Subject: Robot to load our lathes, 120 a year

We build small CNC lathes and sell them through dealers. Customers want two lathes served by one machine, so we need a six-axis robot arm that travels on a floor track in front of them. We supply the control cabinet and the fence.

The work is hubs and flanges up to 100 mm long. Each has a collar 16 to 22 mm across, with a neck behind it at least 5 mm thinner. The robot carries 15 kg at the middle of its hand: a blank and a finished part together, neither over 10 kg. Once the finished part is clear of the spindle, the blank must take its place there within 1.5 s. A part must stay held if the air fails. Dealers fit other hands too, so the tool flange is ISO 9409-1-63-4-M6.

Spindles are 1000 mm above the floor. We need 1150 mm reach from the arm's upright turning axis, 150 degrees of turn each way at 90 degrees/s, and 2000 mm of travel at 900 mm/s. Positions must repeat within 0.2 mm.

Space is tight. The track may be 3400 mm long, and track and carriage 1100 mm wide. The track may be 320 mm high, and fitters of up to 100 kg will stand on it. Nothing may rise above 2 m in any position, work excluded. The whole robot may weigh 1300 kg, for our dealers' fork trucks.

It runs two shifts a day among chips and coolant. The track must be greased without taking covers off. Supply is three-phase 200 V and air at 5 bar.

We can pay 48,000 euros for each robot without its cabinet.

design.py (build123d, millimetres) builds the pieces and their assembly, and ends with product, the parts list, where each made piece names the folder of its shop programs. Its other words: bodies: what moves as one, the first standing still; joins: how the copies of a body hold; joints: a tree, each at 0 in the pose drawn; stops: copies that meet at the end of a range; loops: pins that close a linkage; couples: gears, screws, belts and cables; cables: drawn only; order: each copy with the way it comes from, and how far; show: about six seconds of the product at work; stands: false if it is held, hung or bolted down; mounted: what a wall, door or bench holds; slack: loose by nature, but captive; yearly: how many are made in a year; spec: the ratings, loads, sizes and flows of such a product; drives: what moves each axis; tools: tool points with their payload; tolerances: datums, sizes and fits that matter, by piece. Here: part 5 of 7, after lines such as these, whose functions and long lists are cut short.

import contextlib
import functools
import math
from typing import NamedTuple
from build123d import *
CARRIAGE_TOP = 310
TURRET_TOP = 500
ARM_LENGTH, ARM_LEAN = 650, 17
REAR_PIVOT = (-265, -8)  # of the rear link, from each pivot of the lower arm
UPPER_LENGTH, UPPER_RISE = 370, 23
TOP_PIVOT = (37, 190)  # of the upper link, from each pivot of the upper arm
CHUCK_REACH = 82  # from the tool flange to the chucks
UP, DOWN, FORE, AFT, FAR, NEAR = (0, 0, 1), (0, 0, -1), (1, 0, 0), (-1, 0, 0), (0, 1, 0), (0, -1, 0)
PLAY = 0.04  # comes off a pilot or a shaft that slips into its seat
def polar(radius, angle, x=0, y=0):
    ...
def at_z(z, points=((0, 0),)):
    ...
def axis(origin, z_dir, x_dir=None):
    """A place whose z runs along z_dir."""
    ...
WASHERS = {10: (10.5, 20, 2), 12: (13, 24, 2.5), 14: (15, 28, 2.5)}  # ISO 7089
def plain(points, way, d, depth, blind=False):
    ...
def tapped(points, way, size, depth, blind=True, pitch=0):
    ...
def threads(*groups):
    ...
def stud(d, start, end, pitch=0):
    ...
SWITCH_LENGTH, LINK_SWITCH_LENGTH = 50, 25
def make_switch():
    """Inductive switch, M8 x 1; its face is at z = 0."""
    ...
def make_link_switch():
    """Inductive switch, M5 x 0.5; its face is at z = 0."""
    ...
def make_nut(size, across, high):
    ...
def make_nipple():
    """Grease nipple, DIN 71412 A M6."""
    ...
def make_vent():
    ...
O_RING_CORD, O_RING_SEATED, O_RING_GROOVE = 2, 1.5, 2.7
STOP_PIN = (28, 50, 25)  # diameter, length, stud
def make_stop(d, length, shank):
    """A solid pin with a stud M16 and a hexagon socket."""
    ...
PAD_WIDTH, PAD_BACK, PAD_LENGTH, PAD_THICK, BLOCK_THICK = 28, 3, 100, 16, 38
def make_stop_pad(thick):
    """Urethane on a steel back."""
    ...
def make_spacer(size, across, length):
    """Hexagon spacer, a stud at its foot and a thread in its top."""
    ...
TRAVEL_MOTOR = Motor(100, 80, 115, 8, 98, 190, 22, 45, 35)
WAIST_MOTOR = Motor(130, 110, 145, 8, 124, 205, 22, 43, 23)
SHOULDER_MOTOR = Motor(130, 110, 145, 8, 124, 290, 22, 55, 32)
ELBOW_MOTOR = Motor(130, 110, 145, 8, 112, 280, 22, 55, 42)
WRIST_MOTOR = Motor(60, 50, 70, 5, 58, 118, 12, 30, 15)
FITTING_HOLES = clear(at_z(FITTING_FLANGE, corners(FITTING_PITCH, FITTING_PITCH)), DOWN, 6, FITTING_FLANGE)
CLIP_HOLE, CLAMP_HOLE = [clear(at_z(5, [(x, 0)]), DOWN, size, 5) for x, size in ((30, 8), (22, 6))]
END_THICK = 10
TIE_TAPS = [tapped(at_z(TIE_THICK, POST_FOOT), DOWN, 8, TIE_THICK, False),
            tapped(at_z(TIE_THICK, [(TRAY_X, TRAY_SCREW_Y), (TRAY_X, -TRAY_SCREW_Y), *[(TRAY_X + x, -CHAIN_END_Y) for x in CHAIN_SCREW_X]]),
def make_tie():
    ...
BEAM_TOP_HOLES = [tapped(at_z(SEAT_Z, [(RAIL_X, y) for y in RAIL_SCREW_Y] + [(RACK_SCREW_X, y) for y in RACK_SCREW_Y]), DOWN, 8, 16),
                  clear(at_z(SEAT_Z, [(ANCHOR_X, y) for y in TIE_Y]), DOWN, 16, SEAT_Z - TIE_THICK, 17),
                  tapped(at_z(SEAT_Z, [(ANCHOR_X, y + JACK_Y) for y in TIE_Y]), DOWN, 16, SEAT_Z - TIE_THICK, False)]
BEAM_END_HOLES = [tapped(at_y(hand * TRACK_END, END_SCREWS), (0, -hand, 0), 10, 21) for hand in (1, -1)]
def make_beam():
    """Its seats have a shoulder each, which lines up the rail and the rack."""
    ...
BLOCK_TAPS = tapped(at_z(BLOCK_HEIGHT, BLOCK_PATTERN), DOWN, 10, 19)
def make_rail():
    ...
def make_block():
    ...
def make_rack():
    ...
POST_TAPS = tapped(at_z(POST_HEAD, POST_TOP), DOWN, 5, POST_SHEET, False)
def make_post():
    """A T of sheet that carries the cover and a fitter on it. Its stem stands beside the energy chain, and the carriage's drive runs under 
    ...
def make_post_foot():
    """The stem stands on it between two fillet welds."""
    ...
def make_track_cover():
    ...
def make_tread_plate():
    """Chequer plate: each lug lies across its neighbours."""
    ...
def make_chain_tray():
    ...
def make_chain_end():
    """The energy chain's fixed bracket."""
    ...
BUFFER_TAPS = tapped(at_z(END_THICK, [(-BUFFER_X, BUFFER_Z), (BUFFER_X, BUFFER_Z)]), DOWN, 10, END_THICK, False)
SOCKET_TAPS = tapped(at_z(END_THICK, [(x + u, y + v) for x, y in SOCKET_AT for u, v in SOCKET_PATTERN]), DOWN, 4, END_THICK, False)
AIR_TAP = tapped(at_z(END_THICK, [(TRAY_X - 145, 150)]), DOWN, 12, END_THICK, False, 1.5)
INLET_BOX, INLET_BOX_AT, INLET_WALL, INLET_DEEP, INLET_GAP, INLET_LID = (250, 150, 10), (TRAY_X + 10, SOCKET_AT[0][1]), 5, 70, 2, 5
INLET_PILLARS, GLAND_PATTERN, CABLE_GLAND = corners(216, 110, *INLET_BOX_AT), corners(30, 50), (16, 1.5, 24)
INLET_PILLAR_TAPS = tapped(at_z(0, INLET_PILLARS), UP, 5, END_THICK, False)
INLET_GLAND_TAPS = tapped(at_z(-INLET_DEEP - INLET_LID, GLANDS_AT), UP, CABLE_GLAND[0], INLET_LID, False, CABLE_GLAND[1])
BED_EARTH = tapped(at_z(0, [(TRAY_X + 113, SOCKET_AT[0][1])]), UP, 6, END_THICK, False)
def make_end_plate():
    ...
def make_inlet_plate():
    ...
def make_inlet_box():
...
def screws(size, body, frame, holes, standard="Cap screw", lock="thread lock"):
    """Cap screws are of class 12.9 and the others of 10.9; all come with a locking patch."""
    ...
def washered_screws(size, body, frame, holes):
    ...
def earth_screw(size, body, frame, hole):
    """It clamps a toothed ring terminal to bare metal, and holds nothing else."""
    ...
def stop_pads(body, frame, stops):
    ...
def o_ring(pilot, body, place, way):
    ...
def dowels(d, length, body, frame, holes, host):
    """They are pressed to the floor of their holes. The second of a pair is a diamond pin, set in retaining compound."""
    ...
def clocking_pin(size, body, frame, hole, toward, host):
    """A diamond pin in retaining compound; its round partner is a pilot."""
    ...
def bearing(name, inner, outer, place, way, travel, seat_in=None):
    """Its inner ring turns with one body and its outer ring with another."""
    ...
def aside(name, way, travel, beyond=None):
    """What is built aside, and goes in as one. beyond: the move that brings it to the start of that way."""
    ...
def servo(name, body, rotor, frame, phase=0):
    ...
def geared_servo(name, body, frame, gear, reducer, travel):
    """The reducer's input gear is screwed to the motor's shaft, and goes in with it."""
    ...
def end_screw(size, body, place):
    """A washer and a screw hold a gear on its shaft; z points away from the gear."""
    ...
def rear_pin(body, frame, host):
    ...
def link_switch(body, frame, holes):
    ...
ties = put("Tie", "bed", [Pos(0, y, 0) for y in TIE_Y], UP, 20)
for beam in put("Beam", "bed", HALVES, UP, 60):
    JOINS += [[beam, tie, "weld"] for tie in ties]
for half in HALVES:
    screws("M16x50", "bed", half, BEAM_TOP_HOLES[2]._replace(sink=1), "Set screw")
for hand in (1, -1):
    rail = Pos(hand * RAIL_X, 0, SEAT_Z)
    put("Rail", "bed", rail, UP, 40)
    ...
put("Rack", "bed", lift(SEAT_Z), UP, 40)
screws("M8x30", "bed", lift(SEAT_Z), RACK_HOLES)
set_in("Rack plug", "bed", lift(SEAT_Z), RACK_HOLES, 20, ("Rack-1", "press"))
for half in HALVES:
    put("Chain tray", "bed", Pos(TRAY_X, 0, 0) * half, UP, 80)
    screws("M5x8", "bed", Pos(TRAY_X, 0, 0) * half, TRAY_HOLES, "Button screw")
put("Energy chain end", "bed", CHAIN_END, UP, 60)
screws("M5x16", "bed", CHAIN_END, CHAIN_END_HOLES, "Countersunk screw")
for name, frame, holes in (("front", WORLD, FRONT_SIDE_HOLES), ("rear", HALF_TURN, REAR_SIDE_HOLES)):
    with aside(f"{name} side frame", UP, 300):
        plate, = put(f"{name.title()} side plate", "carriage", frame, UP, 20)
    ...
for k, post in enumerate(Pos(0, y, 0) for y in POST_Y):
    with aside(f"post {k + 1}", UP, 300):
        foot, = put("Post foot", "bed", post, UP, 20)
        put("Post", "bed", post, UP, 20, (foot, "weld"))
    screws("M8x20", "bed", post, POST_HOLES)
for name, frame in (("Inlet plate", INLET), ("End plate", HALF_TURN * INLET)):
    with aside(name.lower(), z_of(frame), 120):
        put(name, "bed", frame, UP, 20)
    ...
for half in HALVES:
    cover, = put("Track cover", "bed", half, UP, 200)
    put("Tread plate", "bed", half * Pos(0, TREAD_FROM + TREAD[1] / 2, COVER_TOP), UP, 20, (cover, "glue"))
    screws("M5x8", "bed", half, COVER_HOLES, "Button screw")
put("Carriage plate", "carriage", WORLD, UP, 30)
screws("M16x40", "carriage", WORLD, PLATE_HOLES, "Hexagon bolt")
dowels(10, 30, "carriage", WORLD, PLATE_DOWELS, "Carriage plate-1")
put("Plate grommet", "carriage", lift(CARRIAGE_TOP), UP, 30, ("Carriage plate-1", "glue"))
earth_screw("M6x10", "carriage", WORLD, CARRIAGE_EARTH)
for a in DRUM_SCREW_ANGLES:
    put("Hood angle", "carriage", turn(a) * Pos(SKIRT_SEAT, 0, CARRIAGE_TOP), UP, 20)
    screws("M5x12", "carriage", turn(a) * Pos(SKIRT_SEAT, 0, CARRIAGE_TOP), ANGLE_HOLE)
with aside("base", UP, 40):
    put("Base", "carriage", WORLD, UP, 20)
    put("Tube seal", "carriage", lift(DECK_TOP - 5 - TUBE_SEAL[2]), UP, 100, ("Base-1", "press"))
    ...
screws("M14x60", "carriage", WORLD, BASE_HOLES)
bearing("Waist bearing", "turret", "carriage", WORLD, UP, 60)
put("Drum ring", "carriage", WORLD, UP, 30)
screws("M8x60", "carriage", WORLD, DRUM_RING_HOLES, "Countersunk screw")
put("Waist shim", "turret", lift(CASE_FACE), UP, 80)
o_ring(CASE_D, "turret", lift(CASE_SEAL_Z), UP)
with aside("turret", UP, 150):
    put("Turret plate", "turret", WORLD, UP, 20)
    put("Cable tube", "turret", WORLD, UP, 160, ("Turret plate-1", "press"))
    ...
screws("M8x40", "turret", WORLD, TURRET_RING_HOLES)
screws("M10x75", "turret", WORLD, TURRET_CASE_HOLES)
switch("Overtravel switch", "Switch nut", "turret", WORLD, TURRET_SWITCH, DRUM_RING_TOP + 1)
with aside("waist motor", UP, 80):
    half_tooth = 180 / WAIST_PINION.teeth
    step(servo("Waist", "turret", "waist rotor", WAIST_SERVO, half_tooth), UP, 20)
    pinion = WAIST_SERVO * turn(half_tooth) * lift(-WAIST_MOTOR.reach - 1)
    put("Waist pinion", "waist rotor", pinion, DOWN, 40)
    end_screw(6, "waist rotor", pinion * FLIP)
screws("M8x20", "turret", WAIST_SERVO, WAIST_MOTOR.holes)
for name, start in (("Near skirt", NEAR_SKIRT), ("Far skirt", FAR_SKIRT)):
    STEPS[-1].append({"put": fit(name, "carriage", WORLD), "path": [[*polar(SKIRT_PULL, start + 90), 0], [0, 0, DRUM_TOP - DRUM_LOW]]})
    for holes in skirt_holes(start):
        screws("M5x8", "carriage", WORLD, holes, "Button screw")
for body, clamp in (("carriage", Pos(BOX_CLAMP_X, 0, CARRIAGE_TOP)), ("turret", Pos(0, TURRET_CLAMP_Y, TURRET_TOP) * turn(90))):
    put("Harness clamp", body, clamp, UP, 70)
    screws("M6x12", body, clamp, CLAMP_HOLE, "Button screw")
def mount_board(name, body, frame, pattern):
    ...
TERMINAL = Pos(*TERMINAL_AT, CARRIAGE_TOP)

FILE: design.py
mount_board("Battery board", "carriage", Pos(*BATTERY_AT, CARRIAGE_TOP), BATTERY_PATTERN)
put("Harness connector", "carriage", TERMINAL, UP, 20)
screws("M5x16", "carriage", TERMINAL, TERMINAL_HOLES, lock="nylon patch")  # an adhesive would crack the connector
put("Box pillar", "carriage", [Pos(x, y, CARRIAGE_TOP) for x, y in BOX_PILLARS], UP, 30)
put("Entry grommet", "carriage", lift(CARRIAGE_TOP), AFT, 20, ("Carriage plate-1", "glue"))
with aside("connector box", UP, 200):
    put("Box wall", "carriage", lift(CARRIAGE_TOP), UP, 20)
    put("Box lid", "carriage", lift(CARRIAGE_TOP + BOX_HEIGHT), UP, 20, ("Box wall-1", "weld"))
    put("Box seal", "carriage", lift(CARRIAGE_TOP), DOWN, 180, ("Box wall-1", "glue"))
screws("M6x12", "carriage", lift(CARRIAGE_TOP + BOX_HEIGHT), LID_HOLES, "Button screw")

# The shoulder
SHOULDER_SERVO = SHOULDER * lift(MOTOR_FACE) * TURN_OVER * turn(-90)
TURRET_FITTING, HEAD_FITTING = SHOULDER * Pos(*TURRET_ELBOW, BOX_FACE), HEAD * Pos(*HEAD_ELBOW, BOX_FACE) * HALF_TURN
for x, y, a in HOOD_ANGLES:
    put("Hood angle", "turret", Pos(x, y, TURRET_TOP) * turn(a), polar(1, a) + (0,), 100)
    screws("M5x12", "turret", Pos(x, y, TURRET_TOP) * turn(a), ANGLE_HOLE)
with aside("shoulder", UP, 260):
    put("Shoulder bracket", "turret", SHOULDER, UP, 20)
    rear_pin("turret", SHOULDER, "Shoulder bracket-1")
    reducer = SHOULDER * lift(REDUCER_FACE)
    with aside("shoulder reducer", NEAR, 120):
        step(fit("Shoulder reducer case", "turret", reducer) + fit("Shoulder reducer output", "lower arm", ARM * lift(REDUCER_FACE)), NEAR, 20)
        o_ring(SHOULDER_REDUCER.pilot, "turret", reducer * lift(PILOT_SEAL_Z), FAR)
    screws("M10x60", "turret", SHOULDER, BRACKET_CASE_HOLES)
    set_in("Grease nipple", "turret", reducer, SHOULDER_REDUCER.case_taps[1], 20)
    set_in("Grease vent", "turret", reducer, SHOULDER_REDUCER.case_taps[2], 20)
    link_switch("turret", SHOULDER, BRACKET_SWITCH)
screws("M12x30", "turret", SHOULDER, BRACKET_LUG_HOLES)
geared_servo("Shoulder", "turret", SHOULDER_SERVO, reducer * turn(-90), SHOULDER_REDUCER, 200)
screws("M8x25", "turret", SHOULDER_SERVO, SHOULDER_MOTOR.holes)
with aside("hood", FAR, 420):
    put("Hood", "turret", SHOULDER, UP, 20)
    put("Hood end", "turret", SHOULDER * lift(HOOD_FAR - HOOD_SHEET), FAR, 20, ("Hood-1", "weld"))
    put("Motor cup", "turret", SHOULDER * lift(HOOD_FAR - CUP_LENGTH), FAR, 20, ("Hood end-1", "weld"))
for holes in HOOD_HOLES:
    screws("M5x8", "turret", SHOULDER, holes, "Button screw")


def balancer_screw(body, frame):
    put("Washer 10", body, frame * lift(SLEEVE_LENGTH), z_of(frame), 20)
    screws("M10x65", body, frame, plain(at_z(SLEEVE_LENGTH + BALANCER_WASHER[2]), DOWN, 10, 1))


EAR, ARM_EAR = SHOULDER * Pos(*EAR_AT, EAR_FACE), ARM * Pos(*ARM_EAR_AT, ARM_FACE) * FLIP
BALANCER = SHOULDER * Pos(*EAR_AT, BALANCER_W) * turn(math.degrees(math.atan2(BALANCER_WAY.Y, BALANCER_WAY.X)))
put("Balancer sleeve", "turret", EAR, NEAR, 80)
step(fit("Balancer tube", "balancer tube", BALANCER) + fit("Balancer rod", "balancer rod", BALANCER), NEAR, 80)
balancer_screw("turret", EAR)
put("Balancer sleeve", "lower arm", ARM_EAR, NEAR, 40)


def pivot_shaft(body, frame):
    put("Pivot shaft", body, frame, z_of(frame), 30)
    screws("M6x16", body, frame, PIVOT_HOLES)


def pivot_bearings(inner, outer, frame, cap_frame):
    way = z_of(frame)
    bearing("Pivot bearing", inner, outer, frame * lift(BEARING_Z[0]), way, 80)
    put("Pivot spacer", outer, frame * lift(BEARING_Z[1] - PIVOT_GAP), way, 60)
    bearing("Pivot bearing", inner, outer, frame * lift(NUT_Z) * FLIP, way, 60)
    put("Lock nut", inner, frame * lift(NUT_Z), way, 30)
    put("Pivot cap", outer, cap_frame * lift(CAP_Z), way, 30)
    screws("M5x16", outer, cap_frame * lift(CAP_Z), CAP_HOLES)


def hang_link(name, frame, ends, cap, screw, nipples):
    """ends: the body and the place of each pin."""
    for body, pin in ends:
        put("Thrust washer", body, pin * lift(THRUST_Z[0]), NEAR, 40)
    with aside(name.lower(), NEAR, 80):
        link, = put(name, name.lower(), frame, NEAR, 20)
        for body, pin in ends:
            bearing("Needle bearing", body, name.lower(), pin * lift(NEEDLE_Z), NEAR, 40, link)
        for hole in nipples:
            set_in("Grease nipple", name.lower(), frame, hole, 20)
    for body, pin in ends:
        put("Thrust washer", body, pin * lift(THRUST_Z[1]), NEAR, 20)
        put(cap, body, pin, NEAR, 20)
        screws(screw, body, pin, plain(at_z(LINK_CAP_TOP), DOWN, 12, 1))


# The lower arm and the head
HEAD_PIVOT, HEAD_EYE = ARM * Pos(ARM_LENGTH, 0, ARM_FACE) * FLIP, HEAD * lift(ARM_FACE) * FLIP
clocking_pin("10x20", "lower arm", ARM * lift(REDUCER_FACE), SHOULDER_REDUCER.pin, FORE, "Shoulder reducer output-1")
with aside("lower arm", NEAR, 120):
    put("Lower arm", "lower arm", ARM, NEAR, 20)
    set_in("Core plug", "lower arm", ARM, ARM_PLUGS, 20, ("Lower arm-1", "press"))
    set_in("Hub plug", "lower arm", ARM, ARM_NEAR_HOLES[1], 20, ("Lower arm-1", "press"))
    pivot_shaft("lower arm", HEAD_PIVOT)
    stop_pads("lower arm", ARM, ARM_STOPS)
washered_screws("M14x120", "lower arm", ARM, ARM_HOLES)
balancer_screw("lower arm", ARM_EAR)
with aside("head cheek", FAR, 100):
    put("Head cheek", "head", HEAD, NEAR, 20)
    rear_pin("head", HEAD, "Head cheek-1")
    put("Pivot seal", "head", HEAD_EYE * lift(EYE_FROM), NEAR, 20, ("Head cheek-1", "press"))
    dowels(10, 24, "head", HEAD, CHEEK_FAR_HOLES[-1], "Head cheek-1")
    put("Cheek lid", "head", HEAD * Pos(*LID_AT, CHEEK_NEAR), NEAR, 20)
    screws("M4x10", "head", HEAD * Pos(*LID_AT, CHEEK_NEAR), CHEEK_LID_HOLES, "Countersunk screw")
pivot_bearings("lower arm", "head", HEAD_PIVOT, HEAD_EYE)
REAR = SHOULDER * Pos(*REAR_PIVOT, BOX_FACE + LINK_MIDDLE) * turn(90 + ARM_LEAN)
hang_link("Rear link", REAR, [("turret", SHOULDER * Pos(*REAR_PIVOT, BOX_FACE)), ("head", HEAD * Pos(*REAR_PIVOT, BOX_FACE))], "Black link cap", "M12x30", REAR_LINK.nipples)
CLIP = REAR * Pos(CLIP_ON_LINK, 0, LINK_THICK / 2)
put("Conduit clip", "rear link", CLIP, NEAR, 30)
screws("M8x16", "rear link", CLIP, CLIP_HOLE)
step(fit("Swivel flange", "turret", TURRET_FITTING) + fit("Swivel bend", "conduit swivel", TURRET_FITTING), NEAR, 100)
put("Conduit bend", "head", HEAD_FITTING, NEAR, 100)
for body, frame in (("turret", TURRET_FITTING), ("head", HEAD_FITTING)):
    screws("M6x16", body, frame, FITTING_HOLES)

# The elbow
FOREARM_PIVOT, UPPER_EYE_AT = FOREARM * lift(HEAD_FACE), UPPER * Pos(UPPER_LENGTH, 0, HEAD_FACE)
ELBOW_BACK = ELBOW * lift(HOUSING_FAR) * TURN_OVER
TOP_LINK = ELBOW * Pos(*TOP_PIVOT, HEAD_FACE + LINK_MIDDLE) * turn(UPPER_RISE)
with aside("elbow", FAR, 150):
    put("Elbow housing", "head", ELBOW, NEAR, 20)
    reducer = ELBOW * lift(HOUSING_FLOOR)
    with aside("elbow reducer", NEAR, 120):
        step(fit("Elbow reducer case", "head", reducer) + fit("Elbow reducer output", "upper arm", UPPER * lift(HOUSING_FLOOR)), NEAR, 20)
        o_ring(ELBOW_REDUCER.pilot, "head", reducer * lift(PILOT_SEAL_Z), FAR)
    screws("M8x40", "head", ELBOW, HOUSING_CASE_HOLES)
    for name, hole in zip(("Grease nipple", "Grease vent"), ELBOW_GREASE):
        set_in(name, "head", ELBOW, hole, 20)
    link_switch("head", ELBOW, HOUSING_SWITCH)
    clocking_pin("10x20", "upper arm", UPPER * lift(HOUSING_FLOOR), ELBOW_REDUCER.pin, FORE, "Elbow reducer output-1")
    with aside("upper arm", NEAR, 60):
        put("Upper arm", "upper arm", UPPER, NEAR, 20)
        put("Pivot seal", "upper arm", UPPER_EYE_AT * lift(EYE_FROM), FAR, 20, ("Upper arm-1", "press"))
        stop_pads("upper arm", UPPER, UPPER_STOPS)
    washered_screws("M10x60", "upper arm", UPPER, UPPER_HOLES)
    with aside("forearm housing", FAR, 100):
        put("Forearm housing", "forearm", FOREARM, NEAR, 20)
        pivot_shaft("forearm", FOREARM_PIVOT)
    pivot_bearings("forearm", "upper arm", FOREARM_PIVOT, UPPER_EYE_AT)
    top_pins = [("head", ELBOW * Pos(*TOP_PIVOT, HEAD_FACE)), ("forearm", FOREARM * Pos(*TOP_PIVOT, HEAD_FACE))]
    for body, pin in top_pins:
        put("Link pin", body, pin, NEAR, 60)
    hang_link("Upper link", TOP_LINK, top_pins, "Link cap", "M12x80", UPPER_LINK.nipples)
washered_screws("M12x55", "head", ELBOW, HOUSING_BRIDGE_HOLES)
geared_servo("Elbow", "head", ELBOW_BACK, reducer * HALF_TURN, ELBOW_REDUCER, 90)
screws("M8x25", "head", ELBOW_BACK, ELBOW_MOTOR.holes)
HEAD_CONNECTOR = ELBOW * Pos(*HEAD_PLUG_AT, ROOM_FLOOR) * TURN_OVER
put("Head connector", "head", HEAD_CONNECTOR, FAR, 80)
screws("M4x12", "head", HEAD_CONNECTOR, HEAD_PLUG_HOLES)
put("Gland block", "head", ELBOW_BACK, FAR, 20)
screws("M6x60", "head", ELBOW_BACK, GLAND_BLOCK_HOLES)
set_in("Conduit gland", "head", ELBOW_BACK, ELBOW_GLAND, 30)
with aside("elbow cover", FAR, 300):
    put("Elbow cover", "head", ELBOW_BACK, FAR, 20)
    put("Notch seal", "head", ELBOW_BACK, NEAR, 70, ("Elbow cover-1", "glue"))
screws("M5x16", "head", ELBOW_BACK, ELBOW_COVER_HOLES)

# The forearm
GEAR_PLATE = ROLL * lift(FORE_REAR)
ROLL_SERVO, VALVES = GEAR_PLATE * Pos(0, ROLL_MOTOR_Y, 0), GEAR_PLATE * Pos(*VALVE_AT, 0)
VALVE_BOARD = VALVES * axis((0, -VALVE_SIZE[1] / 2, VALVE_BOARD_Z), NEAR, FORE)
GEAR_COVER = GEAR_PLATE * lift(-GEAR_PLATE_THICK) * TURN_OVER
with aside("roll drive", AFT, 130):
    put("Gear plate", "forearm", GEAR_PLATE, FORE, 20)
    put("Window grommet", "forearm", GEAR_PLATE, FORE, 20, ("Gear plate-1", "glue"))
    step(fit("Roll reducer case", "forearm", GEAR_PLATE) + fit("Roll reducer output", "fork", GEAR_PLATE) + fit("Roll reducer input", "roll wheel", GEAR_PLATE), FORE, 40)
    screws("M4x16", "forearm", GEAR_PLATE, GEAR_PLATE_CASE_HOLES)
    pulleys = lift(ROLL_PULLEY_FACE - ROLL_PULLEY_WIDTH)
    put("Roll pulley", "roll wheel", GEAR_PLATE * pulleys, AFT, 30)
    screws("M4x20", "roll wheel", GEAR_PLATE * pulleys, ROLL_PULLEY_HOLES)
    step(servo("Wrist", "forearm", "roll rotor", ROLL_SERVO, 90), FORE, 60)
    put("Motor nut", "forearm", [ROLL_SERVO * Pos(*at, NUT_FLOOR) * FLIP * turn(90) for at in WRIST_MOTOR.pattern], AFT, 30)
    screws("M5x20", "forearm", ROLL_SERVO, WRIST_MOTOR.holes)
    put("Roll belt", "forearm", GEAR_PLATE * pulleys * lift((ROLL_PULLEY_WIDTH - BELT_WIDTH) / 2), AFT, 30)
    put("Motor pulley", "roll rotor", ROLL_SERVO * turn(90) * pulleys, AFT, 30)
    end_screw(4, "roll rotor", ROLL_SERVO * pulleys * FLIP)
    with aside("valves", UP, 80):
        put("Valve block", "forearm", VALVES, UP, 20)
        mount_board("Valve board", "forearm", VALVE_BOARD, VALVE_BOARD_PATTERN)
    screws("M4x12", "forearm", VALVES, VALVE_HOLES)
    dowels(6, 20, "forearm", GEAR_PLATE, GEAR_PLATE_INSIDE[-1]._replace(depth=GEAR_PLATE_THICK - 1), "Gear plate-1")
screws("M6x16", "forearm", GEAR_PLATE, GEAR_PLATE_HOLES)
with aside("forearm tube", FORE, 150):
    put("Forearm tube", "fork", ROLL, FORE, 20)
    inner, _ = bearing("Roll bearing", "fork", "forearm", ROLL * lift(ROLL_BEARING_Z), AFT, 130)
    JOINS.append([inner, "Forearm tube-1", "press"])
screws("M5x16", "fork", ROLL, TUBE_HOLES)
put("Guard bush", "fork", ROLL, FORE, 150, ("Forearm tube-1", "press"))
set_in("Screen spacer", "forearm", GEAR_PLATE, SCREEN_TAPS, 80)
SCREEN = GEAR_COVER * lift(SCREEN_HEIGHT)
with aside("gear screen", AFT, 121, (0, 200, 0)):
    put("Gear screen", "forearm", SCREEN, AFT, 20)
    put("Wrist connector", "forearm", SCREEN * Pos(0, WRIST_PLUG_Y, SCREEN_SHEET), AFT, 20)
    screws("M3x6", "forearm", SCREEN, SCREEN_PLUG_HOLES)
    put("Cable guard", "forearm", ROLL, FORE, 20)
    screws("M4x6", "forearm", SCREEN, SCREEN_GUARD_HOLES, "Button screw")
screws("M4x8", "forearm", SCREEN, SCREEN_HOLES[0], "Button screw")
put("Hatch lid", "forearm", FOREARM, FAR, 20)
screws("M4x10", "forearm", FOREARM, HATCH_LID_HOLES, "Countersunk screw")
put("Gear cover", "forearm", GEAR_COVER, AFT, 50)
screws("M5x16", "forearm", GEAR_COVER, GEAR_COVER_HOLES)
set_in("Conduit gland", "forearm", GEAR_COVER, GEAR_GLAND, 30, inward=GEAR_GLAND.sink)

# The wrist
BEND_SERVO = WRIST * lift(BEND_MOTOR_Z) * TURN_OVER
FLAT = WRIST * axis((FORK_FLAT, 0, 0), FORE, FAR)
CHANNEL_AT = WRIST * axis((CHANNEL_FLOOR, 0, 0), AFT, NEAR)
BEND_REDUCER, TWIST_REDUCER = FLAT * lift(FORK_GAP - FORK_FLAT) * FLIP, WRIST * lift(TWIST_Z)
CROSS_SLEEVE, CROSS_PHASE, MOTOR_MITRE = FLAT * Pos(0, CROSS_Z, 0), 180 / MITRE.teeth, WRIST * lift(CROSS_Z)


def pulley(name, body, shaft):
    put(name, body, shaft, FAR, 20)
    end_screw(4, body, shaft * lift(PULLEY_SHAFT_END + 0.5))


with aside("fork", FORE, 130):
    put("Wrist fork", "fork", WRIST, FORE, 20)
    with aside("bend motor", AFT, 80):
        step(servo("Wrist", "fork", "bend rotor", BEND_SERVO, 180), AFT, 20)
        put("Mitre gear", "bend rotor", MOTOR_MITRE, FORE, 30)
    screws("M5x16", "fork", BEND_SERVO, WRIST_MOTOR.holes)
screws("M6x65", "fork", WRIST, FORK_HOLES)

with aside("wrist", FORE, 160):
    put("Wrist body", "wrist", WRIST, FORE, 20)
    earth_screw("M3x6", "wrist", WRIST, WRIST_EARTH)
    step(fit("Bend reducer case", "fork", BEND_REDUCER) + fit("Bend reducer output", "wrist", BEND_REDUCER) + fit("Bend reducer input", "bend input", BEND_REDUCER), FAR, 70)
    screws("M5x16", "wrist", WRIST, BODY_HOLES)
    with aside("bearing plate", NEAR, 40):
        put("Bearing plate", "wrist", CHANNEL_AT * lift(TRUNNION_HUB), NEAR, 20, ("Wrist body-1", "press"))
        bearing("Trunnion bearing", "fork", "wrist", CHANNEL_AT * lift(TRUNNION_HUB), NEAR, 20, "Bearing plate-1")
    with aside("twist motor", FORE, 100):
        put("End shield", "wrist", WRIST, FORE, 20)
        put("Lead grommet", "wrist", WRIST * Pos(LEAD_X, 0, SHIELD_Z), FORE, 20, ("End shield-1", "glue"))
        rings = bearing("Twist bearing", "twist rotor", "wrist", WRIST * lift(BRAKE_Z - TWIST_BEARING[2]), FORE, 20)
        put("Twist shaft", "twist rotor", WRIST, FORE, 30, (rings[0], "press"))
        put("Twist encoder disc", "twist rotor", WRIST * lift(SHIELD_Z - 4), AFT, 20, ("Twist shaft-1", "glue"))
        step(fit("Twist brake", "wrist", WRIST) + fit("Twist brake disc", "twist rotor", WRIST) + fit("Twist brake hub", "twist rotor", WRIST), FORE, 80)
        JOINS.append(["Twist brake hub-1", "Twist shaft-1", "glue"])
        put("Twist rotor", "twist rotor", WRIST * lift(STACK[0]), FORE, 60, ("Twist shaft-1", "glue"))
        put("Twist encoder", "wrist", WRIST, AFT, 20)
        with aside("hose tube", AFT, 130):
            put("Tube foot", "wrist", WRIST, FORE, 20)
            put("Hose tube", "wrist", WRIST, FORE, 20, ("Tube foot-1", "weld"))
        screws("M3x12", "wrist", WRIST, FOOT_HOLES, "Countersunk screw")
    screws("M4x20", "wrist", WRIST, TWIST_BRAKE_HOLES)
    with aside("twist stator", FORE, 100):
        put("Stator holder", "wrist", WRIST, FORE, 20)
        put("Twist stator", "wrist", WRIST, FORE, 40, ("Stator holder-1", "glue"))
    step(fit("Twist reducer case", "wrist", TWIST_REDUCER) + fit("Twist reducer output", "hand", TWIST_REDUCER) + fit("Twist reducer input", "twist rotor", TWIST_REDUCER)
         + fit("Twist reducer seal", "wrist", TWIST_REDUCER) + fit("Twist reducer seal", "hand", TWIST_REDUCER * lift(TWIST_WAVE.floor + TWIST_SEAL[2]) * FLIP), FORE, 70)
    screws("M4x35", "wrist", TWIST_REDUCER, TWIST_WAVE.case_holes)
    put("Wrist collar", "wrist", WRIST, FORE, 20)
    screws("M4x10", "wrist", WRIST, COLLAR_HOLES, "Countersunk screw")
screws("M4x12", "fork", WRIST, FORK_CASE_HOLES)
put("Trunnion", "fork", CHANNEL_AT, NEAR, 60)
screws("M4x10", "fork", CHANNEL_AT, TRUNNION_HOLES, "Countersunk screw")
for body, sleeve, phase in (("cross shaft", CROSS_SLEEVE, CROSS_PHASE), ("bend input", FLAT, 0)):
    shaft = sleeve * turn(phase)
    with aside(body, FAR, 70):
        host, = put("Pulley sleeve", "fork", sleeve, FAR, 20)
        bearing("Pulley bearing", body, "fork", sleeve * lift(PULLEY_BEARING_Z), FAR, 30)
        put("Circlip", "fork", sleeve * lift(CIRCLIP_Z), FAR, 20, (host, "snap"))
        pin, = put("Pulley shaft", body, shaft, NEAR, 40)
        for z, way in zip(KEY_Z, (NEAR, FAR)):
            key, = fit("Key", body, shaft * lift(z))
            STEPS[-1].append({"put": [key], "path": [[4 * c for c in z_of(shaft * Rot(0, 90, 0))], [25 * c for c in way]]})
            JOINS.append([key, pin, "press"])
        if body == "cross shaft":
            put("Mitre gear", body, shaft * lift(-FORK_FLAT) * FLIP, NEAR, 30)
            screws("M4x6", body, shaft * lift(-FORK_FLAT) * FLIP, MITRE_TAP, "Set screw")
        else:
            pulley("Bend pulley", body, shaft)
    screws("M4x12", "fork", sleeve, SLEEVE_HOLES, "Button screw")
put("Belt", "fork", FLAT * lift(BELT_FROM), FAR, 30)
pulley("Cross pulley", "cross shaft", CROSS_SLEEVE * turn(CROSS_PHASE))
screws("M4x6", "bend rotor", MOTOR_MITRE, MITRE_TAP, "Set screw")
set_in("Access cap", "fork", WRIST, MITRE_ACCESS, 40, ("Wrist fork-1", "press"))
end_screw(4, "bend input", FLAT * lift(GEAR_SHOULDER - GENERATOR_HUB) * FLIP)
put("Sealing cap", "wrist", BEND_REDUCER * lift(BEND_WAVE.length + 3), NEAR, 70, ("Bend reducer output-1", "press"))
put("Lead cover", "fork", WRIST, NEAR, 30)
screws("M4x8", "fork", WRIST, LEAD_COVER_HOLES, "Button screw")
put("Belt cover", "fork", FLAT, FAR, 40)
screws("M4x25", "fork", FLAT, BELT_COVER_HOLES)

# The hand
put("Tool flange", "hand", WRIST, FORE, 40)
screws("M5x12", "hand", WRIST, FLANGE_HOLES)
clocking_pin("6x12", "hand", WRIST, FLANGE_TOOL_HOLES[1], FORE, "Tool flange-1")
with aside("hand block", FORE, 40):
    put("Hand block", "hand", HAND, FORE, 20)
    step(fit("Union stem", "wrist", HAND) + fit("Union body", "hand", HAND), AFT, 70)
    screws("M6x25", "hand", HAND, UNION_TAP._replace(sink=1 + PLAY / 2), "Set screw")
screws("M6x30", "hand", HAND, HAND_HOLES)
for hole in HAND_CHUCK_PINS:
    clocking_pin("6x12", "hand", HAND, hole, UP, "Hand block-1")
put("Hand lid", "hand", HAND * lift(HAND_LENGTH), FORE, 20)
screws("M4x10", "hand", HAND * lift(HAND_LENGTH), HAND_LID_HOLES, "Countersunk screw")
CHUCKS = {name: HAND * axis((0, hand * HAND_HEIGHT, CHUCK_REACH), (0, hand, 0), (-hand, 0, 0)) for name, hand in (("upper", 1), ("lower", -1))}
JAWS = {}
for name, chuck in CHUCKS.items():
    jaws = {f"{name} jaw {k + 1}": chuck * turn(a) for k, a in enumerate(JAW_ANGLES)}
    JAWS.update(jaws)
    step(fit("Chuck body", "hand", chuck) + [fit("Chuck jaw", body, frame)[0] for body, frame in jaws.items()], z_of(chuck), 30)
    screws("M6x40", "hand", chuck, CHUCK_HOLES)
    for body, frame in jaws.items():
        set_in("Centring sleeve", body, frame, JAW_TAPS, 20, inward=JAW_TAPS.sink)
        put("Finger", body, frame * lift(JAW_TOP), z_of(chuck), 60)
        screws("M4x20", body, frame * lift(JAW_TOP), FINGER_HOLES)


STEEL, SHEET, C45, GEAR_STEEL, IRON, DUCTILE = "mild steel S235", "steel DC01", "steel C45", "case-hardening steel 16MnCr5", "cast iron", "ductile iron"
CAST_ALLOY, ALLOY, SHEET_ALLOY = "aluminium A356", "aluminium 6061-T6", "aluminium 5052-H32"
CREAM, GREY, BEIGE, BLACK, BLACKENED, ZINC = "#ecdfcf paint", "#6b6355 paint", "#b8a484 paint", "black paint", "blackened steel", "zinc steel"


def made(folder, material, finish, *holes, studs=()):
    planned = threads(*holes) + list(studs)
    return {"folder": folder, "material": material, "finish": finish, **({"threads": planned} if planned else {})}


def unit(what, grams, finish="steel", *holes, material="steel", studs=(), **more):
    listed = threads(*holes) + list(studs)
    return {"bought": what, "material": material, "finish": finish, "grams": grams, **({"threads": listed} if listed else {}), **more}


def servo_parts(name, motor, rating, grams):
    what = f"AC servo motor {rating} 200 V with shaft seal, thermal protector, 24 V holding brake and absolute encoder"
    return {f"{name} stator": unit(what, round(0.55 * grams), BLACK), f"{name} rotor": unit(what, round(0.27 * grams), "steel", motor.end_hole),
            f"{name} brake": unit(what, round(0.15 * grams), BLACK), f"{name} encoder": unit(what, round(0.03 * grams), "red plastic", material="PBT-GF30")}


def rings(name, what, grams, *holes):
    return {f"{name} inner ring": unit(what, round(0.45 * grams), "steel", *holes), f"{name} outer ring": unit(what, round(0.55 * grams))}


def reducer_parts(name, what, grams, case_holes, output_holes, input_holes=(), output="output"):
    return {f"{name} case": unit(what, grams[0], CREAM if name == "Shoulder reducer" else "steel", *case_holes), f"{name} {output}": unit(what, grams[1], "steel", *output_holes),
            f"{name} input": unit(what, grams[2], "steel", *input_holes)}


ENERGY_CHAIN = "energy chain 125 x 25 with ten dividers, radius 75, 1400 long"
GUIDE, GAS_SPRING = "linear guide size 35, rail 2920 with ball blocks", "traction gas spring 2500 N, 290 closed, stroke 130, with charging valve and PTFE-lined eyes"
CHUCK = "pneumatic three-jaw gripper 80 with double-acting cylinder and grip sensor, 6 mm a jaw; it closes with 1800 N at 5 bar, and its safety spring alone keeps 470 N"
SWIVEL = "flanged swivel bend for conduit 40"
UNION = "rotary union 32 for four air lines of 3, with slip ring for six leads 24 V 2 A; its stem has a neck of 12 that ends in two tongues"
TWIST_MOTOR = "frameless servo motor 64, 300 W 3000 rpm 0.95 N m 200 V with thermal protector"
TWIST_UNIT = "hollow strain wave reducer size 25, 80:1, with input and output bearings and shaft seals"
TWIST_BRAKE, TWIST_ENCODER = "spring-applied brake 24 V 1.3 N m, its disc floating on a square hub of bore 17", "hollow absolute encoder 5 V, bore 17"
STANDARDS = {"Cap screw": "ISO4762", "Button screw": "ISO7380", "Countersunk screw": "ISO10642", "Hexagon bolt": "ISO4017", "Set screw": "ISO4026", "Dowel": "ISO2338"}
PIECES = {
    "Tie": made("tie", STEEL, GREY, *TIE_TAPS),
    "Beam": made("beam", STEEL, GREY, *BEAM_TOP_HOLES, *BEAM_END_HOLES),
    "Rack": made("rack", C45, "steel"),
    "Post": made("post", STEEL, GREY, POST_TAPS),
    "Post foot": made("post_foot", STEEL, GREY),
    "Track cover": made("track_cover", STEEL, BEIGE),
    "Chain tray": made("chain_tray", SHEET, ZINC),
    "End plate": made("end_plate", STEEL, GREY, BUFFER_TAPS),
    "Inlet plate": made("inlet_plate", STEEL, GREY, BUFFER_TAPS, SOCKET_TAPS, AIR_TAP, BED_EARTH, INLET_PILLAR_TAPS),
    "Inlet box": made("inlet_box", STEEL, GREY),
    "Gland plate": made("gland_plate", STEEL, GREY, INLET_GLAND_TAPS),
    "Front side plate": made("front_side_plate", STEEL, GREY, SIDE_TAPS, *FRONT_SIDE_HOLES),
    "Rear side plate": made("rear_side_plate", STEEL, GREY, SIDE_TAPS, *REAR_SIDE_HOLES),
    "Cable duct": made("cable_duct", SHEET, ZINC),
    "Shoe": made("shoe", STEEL, GREY, SHOE_GREASE),
    "Drive plate": made("drive_plate", STEEL, BLACKENED, *DRIVE_TAPS, DRIVE_EDGE_TAPS),
    "Chain arm": made("chain_arm", STEEL, ZINC),
    "Travel pinion": made("travel_pinion", GEAR_STEEL, "steel"),
    "Carriage plate": made("carriage_plate", STEEL, GREY, *PLATE_TAPS),
    "Box wall": made("box_wall", SHEET, GREY),
    "Box lid": made("box_lid", SHEET, GREY),
    "Battery board": made("battery_board", "FR4", "green"),
    "Base": made("base", IRON, GREY, BASE_RING_TAPS, BASE_STOPS),
    "Drum ring": made("drum_ring", STEEL, BLACKENED, *DRUM_RING_TAPS),
    "Near skirt": made("near_skirt", SHEET, GREY),
    "Far skirt": made("far_skirt", SHEET, GREY),
    "Waist wheel": made("waist_wheel", GEAR_STEEL, "steel"),
    "Waist pinion": made("waist_pinion", GEAR_STEEL, "steel"),
    "Waist shim": made("waist_shim", SHEET, "steel"),
    "Cable tube": made("cable_tube", C45, "steel"),
    "Turret plate": made("turret_plate", IRON, CREAM, *TURRET_TAPS, TURRET_STOP),
    "Shoulder bracket": made("shoulder_bracket", DUCTILE, CREAM, *BRACKET_NEAR, *BRACKET_FAR),
    "Hood": made("hood", SHEET_ALLOY, CREAM),
    "Hood end": made("hood_end", SHEET_ALLOY, CREAM),
    "Motor cup": made("motor_cup", SHEET_ALLOY, CREAM),
    "Hood angle": made("hood_angle", STEEL, ZINC, ANGLE_TAP),
    "Balancer sleeve": made("balancer_sleeve", GEAR_STEEL, BLACKENED),
    "Lower arm": made("lower_arm", CAST_ALLOY, CREAM, *ARM_FAR_HOLES, ARM_STOPS.taps),
    "Rear link": made("rear_link", DUCTILE, CREAM, *REAR_LINK.near_holes, *REAR_LINK.nipples),
    "Upper link": made("upper_link", DUCTILE, CREAM, *UPPER_LINK.nipples),
    "Link pin": made("link_pin", C45, BLACKENED),
    "Rear link pin": made("rear_link_pin", "alloy steel 42CrMo4", BLACKENED, *REAR_PIN_TAPS),
    "Link cap": made("link_cap", C45, CREAM),
    "Black link cap": made("link_cap", C45, BLACK),
    "Pivot shaft": made("pivot_shaft", "alloy steel 42CrMo4", "steel", studs=stud(NUT_THREAD, NUT_Z + 3, NUT_Z + NUT_WIDTH + 1, 2)),
    "Pivot spacer": made("pivot_spacer", C45, "steel"),
    "Pivot cap": made("pivot_cap", ALLOY, CREAM),
    "Head cheek": made("head_cheek", CAST_ALLOY, CREAM, *CHEEK_NEAR_HOLES, *CHEEK_FAR_HOLES),
    "Cheek lid": made("cheek_lid", SHEET_ALLOY, CREAM),
    "Elbow housing": made("elbow_housing", CAST_ALLOY, CREAM, *HOUSING_NEAR_HOLES, *HOUSING_FAR_HOLES, *ELBOW_GREASE),
    "Elbow cover": made("elbow_cover", CAST_ALLOY, CREAM),
    "Gland block": made("gland_block", ALLOY, CREAM, ELBOW_GLAND),
    "Upper arm": made("upper_arm", CAST_ALLOY, CREAM, *UPPER_NEAR_HOLES, UPPER_STOPS.taps),
    "Forearm housing": made("forearm_housing", CAST_ALLOY, CREAM, *FORE_NEAR_HOLES, *FORE_REAR_HOLES, HATCH_TAPS),
    "Hatch lid": made("hatch_lid", SHEET_ALLOY, CREAM),
    "Gear screen": made("gear_screen", SHEET_ALLOY, "aluminium"),
    "Gear plate": made("gear_plate", ALLOY, CREAM, *GEAR_PLATE_INSIDE, *GEAR_PLATE_OUTSIDE),
    "Gear cover": made("gear_cover", CAST_ALLOY, CREAM, GEAR_GLAND),
    "Valve board": made("valve_board", "FR4", "green"),
    "Forearm tube": made("forearm_tube", ALLOY, CREAM, TUBE_TAPS),
    "Cable guard": made("cable_guard", ALLOY, "aluminium", GUARD_TAPS),
    "Guard bush": made("guard_bush", "acetal (POM)", "white plastic"),

    "Wrist fork": made("wrist_fork", ALLOY, CREAM, FORK_MOTOR_TAPS, *FORK_FAR_HOLES, *FORK_NEAR_HOLES),
    "Pulley sleeve": made("pulley_sleeve", C45, BLACKENED),
    "Pulley shaft": made("pulley_shaft", "alloy steel 42CrMo4", "steel", *PULLEY_SHAFT_TAPS),
    "Belt cover": made("belt_cover", ALLOY, CREAM),
    "Lead cover": made("lead_cover", SHEET_ALLOY, CREAM),
    "Trunnion": made("trunnion", C45, BLACKENED),
    "Wrist body": made("wrist_body", ALLOY, CREAM, *BODY_FRONT_HOLES, WRIST_EARTH),
    "Bearing plate": made("bearing_plate", ALLOY, "aluminium"),
    "Stator holder": made("stator_holder", ALLOY, "aluminium"),
    "End shield": made("end_shield", ALLOY, "aluminium", *SHIELD_HOLES),
    "Twist shaft": made("twist_shaft", "alloy steel 42CrMo4", "steel"),
    "Hose tube": made("hose_tube", "stainless steel 304", "stainless steel"),
    "Tube foot": made("tube_foot", "stainless steel 304", "stainless steel"),
    "Wrist collar": made("wrist_collar", SHEET_ALLOY, BLACK),
    "Tool flange": made("tool_flange", C45, BLACKENED, *FLANGE_TOOL_HOLES),
    "Hand block": made("hand_block", ALLOY, CREAM, HAND_LID_TAPS, *HAND_CHUCK_TAPS, UNION_TAP),
    "Hand lid": made("hand_lid", SHEET_ALLOY, CREAM),
    "Finger": made("finger", GEAR_STEEL, BLACKENED),
    "Tread plate": unit("aluminium chequer plate 1.5 / 2.5, cut to 770 x 1470, painted", 4770, BEIGE, material="aluminium"),
    "Rail": unit(GUIDE, 18400),
    "Rail block": unit(GUIDE, 1600, "steel", BLOCK_TAPS),
    "Buffer": unit("urethane buffer 50 x 80, stud M10", 210, "black rubber", material="TPU", studs=stud(10, 0, -END_THICK)),
    "Power socket": unit("coded heavy connector 24B, IP65, 690 V: 6 poles of 70 A, 24 poles of 16 A and earth", 420, "grey paint", material="aluminium"),
    "Signal socket": unit("coded heavy connector 24B, IP65, 250 V: 108 poles of 10 A and screen clamps", 400, "grey paint", material="aluminium"),
    "Energy chain end": unit(f"{ENERGY_CHAIN}: its fixed bracket with tie comb", 90, "black plastic", material="PA6"),
    "Energy chain flange": unit(f"{ENERGY_CHAIN}: its moving bracket with tie comb and threaded inserts", 130, "black plastic", CHAIN_FLANGE_TAPS, material="PA6"),
    "Rack brush": unit("lubricating brush for racks, hollow stud M6", 15, "brass", material="brass", studs=stud(6, 0, -8)),
    "Air inlet": unit("air coupling M12 x 1.5", 30, "brass", material="brass", studs=stud(12, 0, -END_THICK, 1.5)),
    "Inlet pillar": unit("hexagon spacer M5 x 70", 30, ZINC, tapped(at_z(INLET_DEEP), DOWN, 5, 12.5), studs=stud(5, 0, -10)),
    "Inlet seal": unit("self-adhesive sealing strip of closed-cell NBR foam, 5 x 3", 3, "black rubber", material="foam NBR"),
    "Cable gland": unit("cable gland M16 x 1.5 with strain relief, IP68, for 4.5 to 10", 18, "chrome", material="brass", studs=stud(CABLE_GLAND[0], 0, -INLET_LID, CABLE_GLAND[1])),
    "Grease elbow": unit("swivel elbow for grease hose 4, M6 taper, 80 bar", 9, "brass", material="brass", studs=stud(6, 0, -6)),
    "Grease nipple": unit("grease nipple DIN 71412 A M6", 4, BLACKENED, studs=stud(6, 0, -5.5)),
    "Overtravel switch": unit("inductive proximity switch M8 x 1, 24 V", 20, "chrome", material="brass", studs=stud(8, 0, SWITCH_LENGTH - 6, 1)),
    "Switch nut": {"bought": "ISO4035 M8x1"},
    "Link switch": unit("inductive proximity switch M5 x 0.5, 24 V, repeating within 0.01", 4, "stainless steel", studs=stud(5, 0, LINK_SWITCH_LENGTH, 0.5)),
    "Link switch nut": {"bought": "ISO4035 M5x0.5"},
    "Motor nut": {"bought": "ISO4032 M5"},
    "Stop pin": unit("stop pin 28 x 50 of tempered 42CrMo4, stud M16 with locking patch", 270, BLACKENED, studs=stud(16, 0, -STOP_PIN[2])),
    "Stop buffer": unit("urethane buffer plate 50, 90 Shore A, cut to size", 310, "black rubber", material="TPU"),
    "Stop pad 100": unit("urethane stop pad 100 x 28 x 16, 90 Shore A, on a steel back", 104, "#d9c9a0 plastic"),
    "Stop block": unit("urethane stop block 100 x 28 x 38, 90 Shore A, on a steel back", 170, "#d9c9a0 plastic"),
    "Grease vent": unit("relief vent M6, 0.3 bar", 4, "brass", material="brass", studs=stud(6, 0, -6)),
    "Grease distributor": unit("grease distributor with up to three outlets, stud M6", 20, "aluminium", material="aluminium", studs=stud(6, 0, -6)),
    **{f"O-ring {d}": {"bought": f"ORING {d}x{O_RING_CORD}", "finish": "black rubber"} for d in (196, 157, 137, 6)},
    **{f"Earth terminal {d}": unit(f"toothed ring terminal M{d}", grams, "tin", material="brass") for d, grams in ((3, 0.2), (6, 0.7))},
    "Plate grommet": unit("edge grommet 26 x 72", 5, "black rubber", material="rubber CR"),
    "Entry grommet": unit("split cable entry grommet 90 x 68", 50, "black rubber", material="rubber NBR"),
    "Box seal": unit("self-adhesive sealing strip of closed-cell NBR foam", 10, "black rubber", material="foam NBR"),
    "Window grommet": unit("edge grommet 20 x 52", 3, "black rubber", material="rubber CR"),
    "Lead grommet": unit("sleeve grommet 5.6 x 8 x 6", 1, "black rubber", material="silicone"),
    "Harness clamp": unit("cushioned cable clamp 40", 30, "black plastic", material="PA6"),
    "Screen spacer": unit("hexagon spacer M4 x 25", 8, ZINC, tapped(at_z(SCREEN_HEIGHT), DOWN, 4, 10), studs=stud(4, 0, -8)),
    "Rack plug": unit("core plug DIN 443, 14", 3),
    **{f"Hard washer {d}": unit(f"hardened washer 300 HV, {bore} x {outside} x {thick}", round(0.006 * (outside ** 2 - bore ** 2) * thick, 1), BLACKENED) for d, (bore, outside, thick) in WASHERS.items()},
    "Harness connector": unit("hooded, keyed modular connector 690 V: 4 poles of 70 A, 12 of 40 A, 32 of 16 A, 100 for signals, and air", 640, "grey plastic", material="PC"),
    "Head connector": unit("keyed modular connector 400 V: 20 poles of 10 A, 42 for signals with screen clamps, and air", 190, "grey plastic", material="PA6"),
    "Wrist connector": unit("keyed connector 250 V, round to flat cable: 12 poles of 8 A, 24 for signals, with threaded inserts", 20, "grey plastic", WRIST_PLUG_TAPS, material="PA6"),
    "Notch seal": unit("self-adhesive sealing strip of closed-cell NBR foam, 5 x 3", 1, "black rubber", material="foam NBR"),
    "Box pillar": unit("hexagon spacer M6 x 160", 160, ZINC, tapped(at_z(BOX_HEIGHT), DOWN, 6, 15), studs=stud(6, 0, -12)),
    "Board spacer": unit("hexagon spacer M3 x 10", 2, "brass", tapped(at_z(BOARD_STANDOFF), DOWN, 3, 7.5), material="brass", studs=stud(3, 0, -6)),
    **reducer_parts("Gearbox", "right-angle planetary gearbox 10:1, size 90", (4200, 1100, 330), [GEARBOX_TAPS], [GEARBOX_END]),
    **reducer_parts("Waist reducer", "hollow cycloidal reducer 36.75:1, 980 N m", (9200, 9000, 1300), [WAIST_CASE_TAPS], [WAIST_CARRIER_TAPS], [WAIST_INPUT_TAPS], "carrier"),
    **reducer_parts("Shoulder reducer", "cycloidal reducer 156:1, 1570 N m, with main bearings and seal", (11000, 15000, 260), SHOULDER_REDUCER.case_taps, [SHOULDER_REDUCER.output_taps]),
    **reducer_parts("Elbow reducer", "cycloidal reducer 121:1, 780 N m, with main bearings and seal", (6100, 6300, 240), ELBOW_REDUCER.case_taps, [ELBOW_REDUCER.output_taps]),
    **reducer_parts("Roll reducer", "hollow strain wave reducer size 25, 100:1", (900, 800, 400), [ROLL_WAVE.case_holes], [ROLL_WAVE.output_taps], [ROLL_INPUT_TAPS]),
    **reducer_parts("Bend reducer", "strain wave reducer size 25, 100:1", (500, 500, 200), [BEND_WAVE.case_holes], [BEND_WAVE.output_taps]),
    **reducer_parts("Twist reducer", TWIST_UNIT, (520, 450, 230), [], [TWIST_WAVE.output_taps]),
    "Twist reducer seal": unit(TWIST_UNIT, 3, "black rubber", material="rubber NBR"),
    **servo_parts("Travel", TRAVEL_MOTOR, "1.5 kW 3000 rpm 4.8 N m", 5900),
    **servo_parts("Waist", WAIST_MOTOR, "1.5 kW 2000 rpm 7.2 N m", 9500),
    **servo_parts("Shoulder", SHOULDER_MOTOR, "2.5 kW 2000 rpm 12 N m", 15000),
    **servo_parts("Elbow", ELBOW_MOTOR, "1.1 kW 2000 rpm 5.3 N m", 9500),
    **servo_parts("Wrist", WRIST_MOTOR, "400 W 3000 rpm 1.3 N m", 1700),
    "Twist stator": unit(TWIST_MOTOR, 380, "copper"),
    "Twist rotor": unit(TWIST_MOTOR, 110),
    "Twist brake": unit(TWIST_BRAKE, 210, BLACKENED),
    "Twist brake disc": unit(TWIST_BRAKE, 10),
    "Twist brake hub": unit(TWIST_BRAKE, 12),
    "Twist encoder": unit(TWIST_ENCODER, 12, "black plastic", material="PBT-GF30"),
    "Twist encoder disc": unit(TWIST_ENCODER, 4),
    **rings("Waist bearing", "crossed roller bearing 310 x 410 x 30, sealed", 12500, INNER_RING_TAPS),
    **rings("Pivot bearing", "tapered roller bearing 32912, 60 x 85 x 17", 290),
    **rings("Needle bearing", "needle roller bearing NA6906UU C4, 30 x 47 x 31, sealed, with grease groove", 200),
    "Thrust washer": unit("PTFE-lined thrust washer 38 x 62 x 1.5", 20, "dark grey paint"),
    **rings("Roll bearing", "ball bearing 6820-2RS C3, 100 x 125 x 13", 310),
    **rings("Trunnion bearing", "ball bearing 6807-2RS C4, 35 x 47 x 7", 29),
    **rings("Pulley bearing", "double-row ball bearing 3001-2RS, 12 x 28 x 12", 31),
    **rings("Twist bearing", "ball bearing 6803-2Z C3, 17 x 26 x 5", 8),
    "Tube seal": unit("shaft seal 55 x 72 x 8", 22, "black rubber", material="rubber NBR"),
    "Pivot seal": unit("shaft seal 65 x 80 x 7", 20, "black rubber", material="rubber NBR"),
    "Lock nut": unit("self-locking bearing nut KM11, M55 x 2", 160, "steel", tapped(at_z(NUT_WIDTH), DOWN, NUT_THREAD, NUT_WIDTH, False, 2)),
    "Core plug": unit("core plug DIN 443, 52", 36, CREAM),
    "Hub plug": unit("core plug DIN 443, 62", 50, CREAM),
    "Balancer tube": unit(GAS_SPRING, 850, BLACK),
    "Balancer rod": unit(GAS_SPRING, 420, BLACK),
    "End washer 6": unit("shaft end washer 6.6 x 30 x 4", 21, BLACKENED),
    "End washer 10": unit("shaft end washer 11 x 50 x 5", 73, BLACKENED),
    "End washer 4": unit("shaft end washer 4.5 x 18 x 2", 4, BLACKENED),
    "Washer 10": unit("washer DIN 9021, 10.5 x 30 x 2.5", 12, BLACKENED),
    "Conduit bend": unit("flanged conduit bend 40", 190, "#3a3a3c plastic", material="PA6"),
    "Swivel flange": unit(SWIVEL, 70, "#3a3a3c plastic", material="PA6"),
    "Swivel bend": unit(SWIVEL, 150, "#3a3a3c plastic", material="PA6"),
    "Conduit gland": unit("conduit fitting 40, M32 x 1.5", 40, "#3a3a3c plastic", material="PA6", studs=stud(32, 0, -9, 1.5)),
    "Conduit clip": unit("sliding conduit holder 40 with trumpet mouths", 50, "#8a8478 plastic", material="PA6"),
    "Valve block": unit("two 5/2 solenoid valves 24 V 1 W, closing the chucks at rest, on a manifold with inlet check valve and silencer", 210, "aluminium", VALVE_TAPS, material="aluminium"),
    "Mitre gear": unit("mitre gear module 1.5, 20 teeth, hardened, bore 12", 45, BLACKENED, MITRE_TAP),
    "Bend pulley": unit("toothed pulley HTD 5M, 20 teeth, bore 12, flange at the hub", 45, BLACKENED),
    "Cross pulley": unit("toothed pulley HTD 5M, 20 teeth, bore 12, flange at the end", 45, BLACKENED),
    "Belt": unit("toothed belt HTD 320-5M-9", 12, "black rubber", material="rubber CR"),
    "Roll pulley": unit("toothed pulley HTD 5M, 40 teeth, bore 36 with six screw holes, flange at the hub", 80, "aluminium", material="aluminium"),
    "Motor pulley": unit("toothed pulley HTD 5M, 40 teeth, bore 12, flange at the end", 120, "aluminium", material="aluminium"),
    "Roll belt": unit("toothed belt HTD 385-5M-9", 14, "black rubber", material="rubber CR"),
    "Key": unit("parallel key DIN 6885 A 4 x 4 x 8", 1),
    **{f"Diamond pin {d}x{length}": unit(f"relieved locating pin {d} x {length}, hardened", round(0.005 * d * d * length), BLACKENED) for d, length in ((6, 12), (6, 20), (10, 20), (10, 24), (10, 30))},
    "Circlip": unit("circlip DIN 472, 28 x 1.2", 2, BLACKENED, material="spring steel", flexible=True),
    "Sealing cap": unit("rubber-covered sealing cap 22 x 4", 4, "black rubber"),
    "Access cap": unit("rubber-covered sealing cap 12 x 4", 1.5, "black rubber"),
    "Union stem": unit(UNION, 100),
    "Union body": unit(UNION, 80, "aluminium", material="aluminium"),
    "Centring sleeve": unit("centring sleeve 4.2 x 6 x 4, hardened", 0.5),
    "Chuck body": unit(CHUCK, 780, "#8a8450 paint", material="aluminium"),
    "Chuck jaw": unit(CHUCK, 45, BLACKENED, JAW_TAPS),
    **{name: {"bought": f"{STANDARDS[kind]} {size}", "finish": BLACKENED} for name in PLACES for kind, _, size in [name.partition(",")[0].rpartition(" ")] if kind in STANDARDS},
}


def placed(name, piece):
    return [place * piece for place in PLACES[name]]


if __name__ == "__main__":
    assembly = Compound(children=[
        *placed("Tie", make_tie()),  # Tie
        *placed("Beam", make_beam()),  # Beam
        *placed("Rack", make_rack()),  # Rack
        *placed("Post", make_post()),  # Post
        *placed("Post foot", make_post_foot()),  # Post foot
        *placed("Track cover", make_track_cover()),  # Track cover
        *placed("Tread plate", make_tread_plate()),  # Tread plate
        *placed("Chain tray", make_chain_tray()),  # Chain tray
        *placed("End plate", make_end_plate()),  # End plate
        *placed("Inlet plate", make_inlet_plate()),  # Inlet plate
        *placed("Inlet box", make_inlet_box()),  # Inlet box
        *placed("Gland plate", make_gland_plate()),  # Gland plate
        *placed("Front side plate", make_front_side_plate()),  # Front side plate
        *placed("Rear side plate", make_rear_side_plate()),  # Rear side plate
        *placed("Cable duct", make_cable_duct()),  # Cable duct
        *placed("Shoe", make_shoe()),  # Shoe
        *placed("Drive plate", make_drive_plate()),  # Drive plate
        *placed("Chain arm", make_chain_arm()),  # Chain arm
        *placed("Travel pinion", make_travel_pinion()),  # Travel pinion
        *placed("Carriage plate", make_carriage_plate()),  # Carriage plate
        *placed("Box wall", make_box_wall()),  # Box wall
        *placed("Box lid", make_box_lid()),  # Box lid
        *placed("Battery board", make_battery_board()),  # Battery board
        *placed("Base", make_base()),  # Base
        *placed("Drum ring", make_drum_ring()),  # Drum ring
        *placed("Near skirt", make_near_skirt()),  # Near skirt
        *placed("Far skirt", make_far_skirt()),  # Far skirt
        *placed("Waist wheel", make_waist_wheel()),  # Waist wheel
        *placed("Waist pinion", make_waist_pinion()),  # Waist pinion
        *placed("Waist shim", make_waist_shim()),  # Waist shim
        *placed("Cable tube", make_cable_tube()),  # Cable tube
        *placed("Turret plate", make_turret_plate()),  # Turret plate
        *placed("Shoulder bracket", make_shoulder_bracket()),  # Shoulder bracket
        *placed("Hood", make_hood()),  # Hood
        *placed("Hood end", make_hood_end()),  # Hood end
        *placed("Motor cup", make_motor_cup()),  # Motor cup
        *placed("Hood angle", make_hood_angle()),  # Hood angle
        *placed("Balancer sleeve", make_balancer_sleeve()),  # Balancer sleeve
        *placed("Lower arm", make_lower_arm()),  # Lower arm
        *placed("Rear link", make_rear_link()),  # Rear link
        *placed("Upper link", make_upper_link()),  # Upper link
        *placed("Link pin", make_link_pin()),  # Link pin
        *placed("Rear link pin", make_rear_pin()),  # Rear link pin
        *placed("Link cap", make_link_cap()),  # Link cap
        *placed("Black link cap", make_link_cap()),  # Black link cap
        *placed("Pivot shaft", make_pivot_shaft()),  # Pivot shaft
        *placed("Pivot spacer", make_pivot_spacer()),  # Pivot spacer
        *placed("Pivot cap", make_pivot_cap()),  # Pivot cap
        *placed("Head cheek", make_head_cheek()),  # Head cheek
        *placed("Cheek lid", make_cheek_lid()),  # Cheek lid
        *placed("Elbow housing", make_elbow_housing()),  # Elbow housing
        *placed("Elbow cover", make_elbow_cover()),  # Elbow cover
        *placed("Gland block", make_gland_block()),  # Gland block
        *placed("Upper arm", make_upper_arm()),  # Upper arm
        *placed("Forearm housing", make_forearm_housing()),  # Forearm housing
        *placed("Hatch lid", make_hatch_lid()),  # Hatch lid
        *placed("Gear screen", make_gear_screen()),  # Gear screen
        *placed("Gear plate", make_gear_plate()),  # Gear plate
        *placed("Gear cover", make_gear_cover()),  # Gear cover
        *placed("Valve board", make_valve_board()),  # Valve board
        *placed("Forearm tube", make_forearm_tube()),  # Forearm tube
        *placed("Cable guard", make_cable_guard()),  # Cable guard
        *placed("Guard bush", make_guard_bush()),  # Guard bush
        *placed("Wrist fork", make_wrist_fork()),  # Wrist fork
        *placed("Pulley sleeve", make_pulley_sleeve()),  # Pulley sleeve
        *placed("Pulley shaft", make_pulley_shaft()),  # Pulley shaft
        *placed("Belt cover", make_belt_cover()),  # Belt cover
        *placed("Lead cover", make_lead_cover()),  # Lead cover
        *placed("Trunnion", make_trunnion()),  # Trunnion
        *placed("Wrist body", make_wrist_body()),  # Wrist body
        *placed("Bearing plate", make_bearing_plate()),  # Bearing plate
        *placed("Stator holder", make_stator_holder()),  # Stator holder
        *placed("End shield", make_end_shield()),  # End shield
        *placed("Twist shaft", make_twist_shaft()),  # Twist shaft
        *placed("Hose tube", make_hose_tube()),  # Hose tube
        *placed("Tube foot", make_tube_foot()),  # Tube foot
        *placed("Wrist collar", make_wrist_collar()),  # Wrist collar
        *placed("Tool flange", make_tool_flange()),  # Tool flange
        *placed("Hand block", make_hand_block()),  # Hand block
        *placed("Hand lid", make_hand_lid()),  # Hand lid
        *placed("Finger", make_finger()),  # Finger
        *placed("Rail", make_rail()),  # Rail
        *placed("Rail block", make_block()),  # Rail block
        *placed("Buffer", make_buffer()),  # Buffer
        *placed("Power socket", make_socket()),  # Power socket
        *placed("Signal socket", make_socket()),  # Signal socket
        *placed("Energy chain end", make_chain_end()),  # Energy chain end
        *placed("Energy chain flange", make_chain_flange()),  # Energy chain flange
        *placed("Rack brush", make_rack_brush()),  # Rack brush
        *placed("Air inlet", make_air_inlet()),  # Air inlet
        *placed("Inlet pillar", make_spacer(5, 8, INLET_DEEP)),  # Inlet pillar
        *placed("Inlet seal", make_inlet_seal()),  # Inlet seal
        *placed("Cable gland", make_cable_gland()),  # Cable gland
        *placed("Grease elbow", make_grease_elbow()),  # Grease elbow
        *placed("Grease nipple", make_nipple()),  # Grease nipple

        *placed("Overtravel switch", make_switch()),  # Overtravel switch
        *placed("Switch nut", make_nut(8, 13, 4)),  # Switch nut
        *placed("Link switch", make_link_switch()),  # Link switch
        *placed("Link switch nut", make_nut(5, 8, 2.5)),  # Link switch nut
        *placed("Motor nut", make_nut(*MOTOR_NUT)),  # Motor nut
        *placed("Stop pin", make_stop(*STOP_PIN)),  # Stop pin
        *placed("Stop buffer", make_stop_buffer()),  # Stop buffer
        *placed("Stop block", make_stop_pad(BLOCK_THICK)),  # Stop block
        *placed("Stop pad 100", make_stop_pad(PAD_THICK)),  # Stop pad 100
        *placed("Grease vent", make_vent()),  # Grease vent
        *placed("Grease distributor", make_distributor()),  # Grease distributor
